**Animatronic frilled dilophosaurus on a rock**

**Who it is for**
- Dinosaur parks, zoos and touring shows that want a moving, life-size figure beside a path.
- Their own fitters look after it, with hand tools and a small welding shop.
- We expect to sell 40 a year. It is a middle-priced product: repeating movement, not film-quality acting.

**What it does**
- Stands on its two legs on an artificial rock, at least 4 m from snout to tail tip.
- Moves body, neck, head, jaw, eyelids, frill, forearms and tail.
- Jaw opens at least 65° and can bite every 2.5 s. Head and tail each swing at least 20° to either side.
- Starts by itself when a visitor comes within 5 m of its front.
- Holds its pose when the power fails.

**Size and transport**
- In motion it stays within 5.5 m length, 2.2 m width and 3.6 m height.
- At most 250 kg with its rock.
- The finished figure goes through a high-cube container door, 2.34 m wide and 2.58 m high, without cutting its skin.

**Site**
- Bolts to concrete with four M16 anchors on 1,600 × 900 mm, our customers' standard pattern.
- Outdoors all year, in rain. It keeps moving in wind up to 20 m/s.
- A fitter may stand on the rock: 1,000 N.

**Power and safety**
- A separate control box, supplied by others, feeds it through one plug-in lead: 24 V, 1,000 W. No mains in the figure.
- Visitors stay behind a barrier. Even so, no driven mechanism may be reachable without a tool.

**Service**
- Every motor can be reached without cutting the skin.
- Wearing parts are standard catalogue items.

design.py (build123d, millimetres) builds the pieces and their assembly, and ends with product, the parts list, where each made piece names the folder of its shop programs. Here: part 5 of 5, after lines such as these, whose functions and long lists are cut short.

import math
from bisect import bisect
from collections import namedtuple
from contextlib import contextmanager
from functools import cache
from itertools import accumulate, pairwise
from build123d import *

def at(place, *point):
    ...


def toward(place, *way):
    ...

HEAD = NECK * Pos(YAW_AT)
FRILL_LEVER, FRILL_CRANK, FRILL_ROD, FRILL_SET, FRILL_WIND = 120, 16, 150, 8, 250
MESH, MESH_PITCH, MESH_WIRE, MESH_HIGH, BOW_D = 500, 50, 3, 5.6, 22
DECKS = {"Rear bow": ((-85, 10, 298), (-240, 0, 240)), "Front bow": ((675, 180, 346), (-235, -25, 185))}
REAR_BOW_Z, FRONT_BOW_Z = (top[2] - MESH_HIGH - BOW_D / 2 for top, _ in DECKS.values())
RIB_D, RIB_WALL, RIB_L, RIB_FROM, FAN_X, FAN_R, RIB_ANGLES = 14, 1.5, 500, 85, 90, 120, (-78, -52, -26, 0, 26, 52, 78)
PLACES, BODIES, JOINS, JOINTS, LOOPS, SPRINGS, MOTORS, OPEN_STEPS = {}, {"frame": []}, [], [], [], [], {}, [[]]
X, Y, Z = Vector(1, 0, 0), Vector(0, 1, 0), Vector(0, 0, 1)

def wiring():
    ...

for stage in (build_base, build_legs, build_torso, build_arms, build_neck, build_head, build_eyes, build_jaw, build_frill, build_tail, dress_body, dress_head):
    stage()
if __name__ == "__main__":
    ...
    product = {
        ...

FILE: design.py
        # The control box stands apart and is left out: it is earthed, takes 110 or 220 V through a 30 mA breaker and holds the isolated supply,
        # a fuse and a current-limited driver for each motor, the programme and sound board, and the stop button, whose contactor cuts the motor rail.
        # Motor rail: 24 V, 43 A, 64 A peak, from the box's 1.6 kW supply. Signal rail: 24 V, 0.5 A. Both arrive at the loom socket; no mains does.
        # Loom, from the socket up the right leg to the junction box: 4 x 2.5, 10 x 1 and 11 x 0.25 mm2.
        # Drivers 1 and 2: body and neck, 11 A each, 16.5 A peak; leads of 2 x 2.5 mm2 and a pair for the park switch (inputs 1 and 2).
        # Drivers 3 to 5: head, tail and frill, 4.5 A each, 6.7 A peak; leads of 2 x 1 mm2 and a pair for the park switch (inputs 3 to 5).
        # Drivers 6 and 7: jaw and arms, 3.4 A each, 5 A peak; leads as for the head (inputs 6 and 7).
        # Driver 8: eyelids, 0.2 A, 0.3 A peak; lead of 4 x 0.25 mm2, whose second pair goes on from the motor's plug to the home switch (input 8).
        # Input 9: the sensor, on its own lead of 3 x 0.25 mm2 under the rock.
        "cables": wiring(),
        "order": OPEN_STEPS[0],
        "show": [
            {"move": {"jaw": 72, "neck": -10, "body": -3, "head": -12, "tail": -22, "arms": -16, "left frill": 14}, "seconds": 1.5},
            {"move": {"left eyelid": 88}, "seconds": 0.6},
            {"move": {"left eyelid": 0, "jaw": 10, "neck": 10, "body": 4, "head": 20, "tail": -38, "arms": -3, "left frill": 2}, "seconds": 2},
            {"move": {"jaw": 55, "neck": 3, "head": -10, "tail": -18, "arms": -14, "left frill": 12}, "seconds": 1.2},
            {"move": {"jaw": 0, "neck": 0, "body": 0, "head": 0, "tail": 0, "arms": 0, "left frill": 0}, "seconds": 1.2}],
        "stands": False,
        "mounted": [f"Anchor tab-{k}" for k in range(1, 5)],  # bolted to concrete through the rock's wells, behind a barrier that keeps visitors out of its reach
        "spec": {"grams": 195000, "volts": 24, "watts": 1000,
                 "loads": [{"on": "Front bow-1", "newtons": 1000, "way": -Z, "at": at(PLACES["Front bow"][0], 0, DECKS["Front bow"][0][1], FRONT_BOW_Z + BOW_D / 2)},  # a fitter
                           *({"on": f"Frill rib-{k + 1}", "newtons": round(FRILL_WIND / len(RIB_ANGLES)), "way": toward(HEAD, -X), "at": at(rib, Z * 0.7 * RIB_L)}
                             for k, rib in enumerate(PLACES["Frill rib"][:len(RIB_ANGLES)]))]},
    }
